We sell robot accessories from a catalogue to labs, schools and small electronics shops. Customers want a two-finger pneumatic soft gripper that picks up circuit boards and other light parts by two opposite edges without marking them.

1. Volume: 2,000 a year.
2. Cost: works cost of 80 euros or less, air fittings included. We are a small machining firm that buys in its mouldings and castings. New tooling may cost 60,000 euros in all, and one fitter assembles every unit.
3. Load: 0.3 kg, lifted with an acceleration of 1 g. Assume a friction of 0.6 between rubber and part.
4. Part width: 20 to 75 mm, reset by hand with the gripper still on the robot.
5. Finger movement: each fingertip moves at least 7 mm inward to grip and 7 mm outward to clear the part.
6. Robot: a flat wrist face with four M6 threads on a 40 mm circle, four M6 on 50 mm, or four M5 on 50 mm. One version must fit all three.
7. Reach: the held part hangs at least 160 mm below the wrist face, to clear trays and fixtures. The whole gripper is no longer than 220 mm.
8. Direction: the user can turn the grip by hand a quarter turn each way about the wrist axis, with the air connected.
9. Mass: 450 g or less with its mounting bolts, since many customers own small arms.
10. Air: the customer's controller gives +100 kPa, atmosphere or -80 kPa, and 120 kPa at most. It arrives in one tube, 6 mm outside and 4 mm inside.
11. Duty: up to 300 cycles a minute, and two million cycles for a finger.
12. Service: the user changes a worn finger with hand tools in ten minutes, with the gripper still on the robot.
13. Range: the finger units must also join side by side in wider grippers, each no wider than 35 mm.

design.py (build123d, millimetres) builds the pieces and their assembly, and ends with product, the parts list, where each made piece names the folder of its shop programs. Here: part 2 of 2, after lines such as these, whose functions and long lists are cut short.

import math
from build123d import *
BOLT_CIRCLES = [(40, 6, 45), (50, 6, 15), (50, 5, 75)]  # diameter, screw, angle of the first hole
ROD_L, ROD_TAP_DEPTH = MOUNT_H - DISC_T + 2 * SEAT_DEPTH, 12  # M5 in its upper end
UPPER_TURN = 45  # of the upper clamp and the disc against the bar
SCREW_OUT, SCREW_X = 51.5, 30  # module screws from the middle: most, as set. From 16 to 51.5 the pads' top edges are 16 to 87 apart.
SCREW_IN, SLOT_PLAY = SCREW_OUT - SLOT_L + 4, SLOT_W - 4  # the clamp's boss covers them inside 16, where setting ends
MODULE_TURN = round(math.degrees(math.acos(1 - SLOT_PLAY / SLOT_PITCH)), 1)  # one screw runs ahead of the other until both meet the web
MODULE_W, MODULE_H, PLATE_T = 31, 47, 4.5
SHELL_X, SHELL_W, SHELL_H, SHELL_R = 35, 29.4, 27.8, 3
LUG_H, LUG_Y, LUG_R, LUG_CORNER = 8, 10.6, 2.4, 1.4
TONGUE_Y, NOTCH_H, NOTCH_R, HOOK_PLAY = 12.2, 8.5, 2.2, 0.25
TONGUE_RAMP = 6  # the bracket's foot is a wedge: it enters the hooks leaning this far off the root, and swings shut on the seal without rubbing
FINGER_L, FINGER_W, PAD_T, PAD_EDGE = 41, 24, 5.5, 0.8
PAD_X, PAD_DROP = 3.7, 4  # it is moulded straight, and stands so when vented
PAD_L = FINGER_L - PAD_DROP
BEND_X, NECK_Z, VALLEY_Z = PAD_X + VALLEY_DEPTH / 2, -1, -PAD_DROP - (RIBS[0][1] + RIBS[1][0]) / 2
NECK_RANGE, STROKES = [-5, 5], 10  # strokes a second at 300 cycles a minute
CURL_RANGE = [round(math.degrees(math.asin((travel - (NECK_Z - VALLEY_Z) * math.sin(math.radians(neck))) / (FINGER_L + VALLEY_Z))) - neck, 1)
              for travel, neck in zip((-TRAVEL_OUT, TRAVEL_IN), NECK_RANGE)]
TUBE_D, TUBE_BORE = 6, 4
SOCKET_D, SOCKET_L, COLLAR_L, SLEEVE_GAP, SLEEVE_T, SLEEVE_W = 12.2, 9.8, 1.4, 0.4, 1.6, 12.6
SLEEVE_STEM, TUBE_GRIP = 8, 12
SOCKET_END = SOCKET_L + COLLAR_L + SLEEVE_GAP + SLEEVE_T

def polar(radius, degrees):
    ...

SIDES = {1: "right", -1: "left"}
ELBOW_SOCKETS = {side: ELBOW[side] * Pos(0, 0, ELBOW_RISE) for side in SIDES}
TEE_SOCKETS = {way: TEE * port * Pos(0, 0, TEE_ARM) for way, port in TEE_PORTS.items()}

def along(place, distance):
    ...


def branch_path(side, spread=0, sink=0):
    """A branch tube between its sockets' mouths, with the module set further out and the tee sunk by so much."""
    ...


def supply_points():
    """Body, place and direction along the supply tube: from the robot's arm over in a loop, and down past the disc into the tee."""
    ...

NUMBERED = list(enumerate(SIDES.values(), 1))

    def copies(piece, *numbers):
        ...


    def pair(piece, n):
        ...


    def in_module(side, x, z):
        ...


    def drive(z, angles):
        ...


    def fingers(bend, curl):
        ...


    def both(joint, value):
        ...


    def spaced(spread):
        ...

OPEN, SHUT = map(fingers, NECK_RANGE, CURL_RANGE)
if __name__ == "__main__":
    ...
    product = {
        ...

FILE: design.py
        "stops": [{"joint": f"{name} spacing.{way}", "at": end, "between": [f"Module screw-{2 * n}", "Bar-1"]} for n, name in NUMBERED
                  for way, end in (("slide", SCREW_IN - SCREW_X), ("slide", SCREW_OUT - SCREW_X), ("turn", -MODULE_TURN), ("turn", MODULE_TURN))],
        "limbs": [{"name": f"{name} curl", "of": f"Finger-{n}", "box": [[0, -FINGER_W, -FINGER_L - 1], [SHELL_X + 2, FINGER_W, VALLEY_Z]],
                   "at": in_module(side, BEND_X, VALLEY_Z), "axis": [0, side, 0], "range": CURL_RANGE, "flexes": f"Finger-{n}"} for (n, name), side in zip(NUMBERED, SIDES)],
        # Each finger is its own actuator, with no fixed and moving part, and one air line works all four bends together
        "drives": [{"joint": f"{name} bend", "by": [f"Shell-{n}", f"Finger-{n}"], **drive(NECK_Z, NECK_RANGE)} for n, name in NUMBERED]
                + [{"joint": f"{name} curl", "by": [f"Finger-{n}", f"{name} curl"], **drive(VALLEY_Z, CURL_RANGE)} for n, name in NUMBERED],
        # The payload, 0.3 kg for the pair, is an estimate, and is gripped in the middle of the pads: at a friction of 0.6 they hold 6.3 N,
        # which bears a lift at 1 g. The very tips hold 4.2 N, and are for 0.1 kg.
        "tools": [{"on": f"Finger-{n}", "at": in_module(side, PAD_X, -PAD_DROP - PAD_L / 2), "payload_kg": 0.15} for (n, name), side in zip(NUMBERED, SIDES)],
        "order": [
            *[{"group": f"{name} finger", "steps": [
                {"put": [f"Finger-{n}"]},
                {"put": [f"Root plug-{n}"], "from": [0, 0, 1], "travel": 30},
            ]} for n, name in NUMBERED],
            *[{"group": f"{name} module", "steps": [
                {"put": [f"Shell-{n}"]},
                {"put": [f"Air nipple-{n}"], "from": [-side, 0, 0], "travel": 40},
                {"put": [f"@{name} finger"], "from": [-side, 0, 0], "travel": 40},
                {"put": [f"Bracket-{n}"], "turn": {"at": in_module(side, PLATE_T, LUG_H), "axis": [0, -side, 0], "angle": TONGUE_RAMP}, "path": [[0, 0, NOTCH_H], [-side * 25, 0, 0]]},
                {"put": pair("Shell screw", n), "from": [side, 0, 0], "travel": 35},
                {"put": [f"Port gasket-{n}", f"Gasket ring-{n}"], "from": [side, 0, 0], "travel": 10},
                {"put": [f"Elbow {part}-{n}" for part in ("base", "body", "collar")], "from": [side, 0, 0], "travel": 15},
                {"put": [f"T-nut-{n}"], "from": [0, -1, 0], "travel": 30},
            ]} for (n, name), side in zip(NUMBERED, SIDES)],
            {"group": "hand", "steps": [
                {"put": ["Bar-1"]},
                *[{"put": [f"@{name} module"], "from": [0, 0, -1], "travel": 30} for n, name in NUMBERED],
                {"put": copies("Module washer", 1, 2, 3, 4), "from": [0, 0, 1], "travel": 15},
                {"put": copies("Module screw", 1, 2, 3, 4), "from": [0, 0, 1], "travel": 20},
                {"put": ["Rod clamp-2"], "from": [0, 0, 1], "travel": 20},
                {"put": pair("Foot washer", 2), "from": [0, 0, 1], "travel": 15},
                {"put": pair("Foot screw", 2), "from": [0, 0, 1], "travel": 25},
            ]},
            {"put": ["Flange disc-1"]},
            {"put": ["Rod-1"], "from": [0, 0, -1], "travel": 20},
            {"put": ["Rod screw-1"], "from": [0, 0, 1], "travel": 25},
            {"put": copies("Robot screw", 1, 2, 3, 4), "from": [0, 0, -1], "travel": ROD_L + 20},
            {"put": ["Rod clamp-1"], "from": [0, 0, -1], "travel": ROD_L + 5},
            {"put": pair("Foot washer", 1), "from": [0, 0, -1], "travel": 15},
            {"put": pair("Foot screw", 1), "from": [0, 0, -1], "travel": 25},
            {"put": ["Pinch screw-1"], "from": [*polar(1, UPPER_TURN + 90), 0], "travel": 30},
            {"put": ["@hand"], "from": [0, 0, -1], "travel": 20},
            {"put": ["Pinch screw-2"], "from": [0, -1, 0], "travel": 30},
            {"put": ["Catch washer-1"], "from": [0, 0, -1], "travel": 30},
            {"put": ["Catch screw-1"], "from": [0, 0, -1], "travel": 30},
            {"put": ["Tee body-1", *copies("Tee collar", 1, 2, 3)], "from": [0, 1, 0], "travel": 20},
            {"put": ["Circuit board-1"], "from": [0, -1, 0], "travel": 70},
        ],
        "show": [
            {"move": OPEN, "seconds": 0.5},
            {"move": {"workpiece": 70}, "seconds": 0.5},
            {"move": {**spaced(7), **both("spacing.turn", 10), **both("shift", 5)}, "seconds": 0.7},
            {"move": {**spaced(-12), **both("spacing.turn", 0), **both("shift", 0)}, "seconds": 0.9},
            {"move": SHUT, "seconds": 0.6},
            {"move": {**OPEN, **spaced(0)}, "seconds": 0.8},
            {"move": {"workpiece": 0}, "seconds": 0.5},
            {"move": fingers(0, 0), "seconds": 0.5},
            {"move": {"swivel": 20}, "seconds": 0.6},
            {"move": {"swivel": 0}, "seconds": 0.6},
        ],
        # Supply: no electrics. An outside control unit gives +100 kPa (grip), atmosphere (release) or -80 kPa (open), 120 kPa at most.
        # Air: supply tube > tee > two branch tubes > elbows > nipples > root plugs > the fingers' chambers.
        "cables": [{"d": TUBE_D, "finish": "clear", "through": [
            *[["tee", list(along(TEE_SOCKETS[side], z)), list(path % 0)] for z in (SOCKET_END - TUBE_GRIP, SOCKET_END)],
            ["tee", list(path @ 0.45), list(path % 0.45)],
            *[[f"{name} module", list(along(ELBOW_SOCKETS[side], z)), list(path % 1)] for z in (SOCKET_END, SOCKET_END - TUBE_GRIP)],
        ]} for side, name in SIDES.items() for path in [branch_path(side)]] + [{"d": TUBE_D, "finish": "clear", "through": supply_points()}],
        "carries": [{"on": copies("Finger", 1, 2), "newtons": 3}],
        "spec": {
            "grams": 400,
            "mates": [["Flange disc-1", f"PCD {circle}"] for circle, size, first in BOLT_CIRCLES[:2]],
            "loads": [{"in": f"Finger-{n}", "bar": 1.2} for n, name in NUMBERED],
            # Each finger's air way in two lengths, before and after its branch tube
            "flows": [*[{"of": "air", "bar": 1.2, "in": list(along(TEE_SOCKETS[0], SOCKET_L)), "out": list(along(TEE_SOCKETS[side], SOCKET_L)), "bore": 3} for side in SIDES],
                      *[{"of": "air", "bar": 1.2, "in": list(along(ELBOW_SOCKETS[side], SOCKET_L)), "out": in_module(side, BEND_X, VALLEY_Z - 8), "bore": 2} for side in SIDES]],
        },
    }
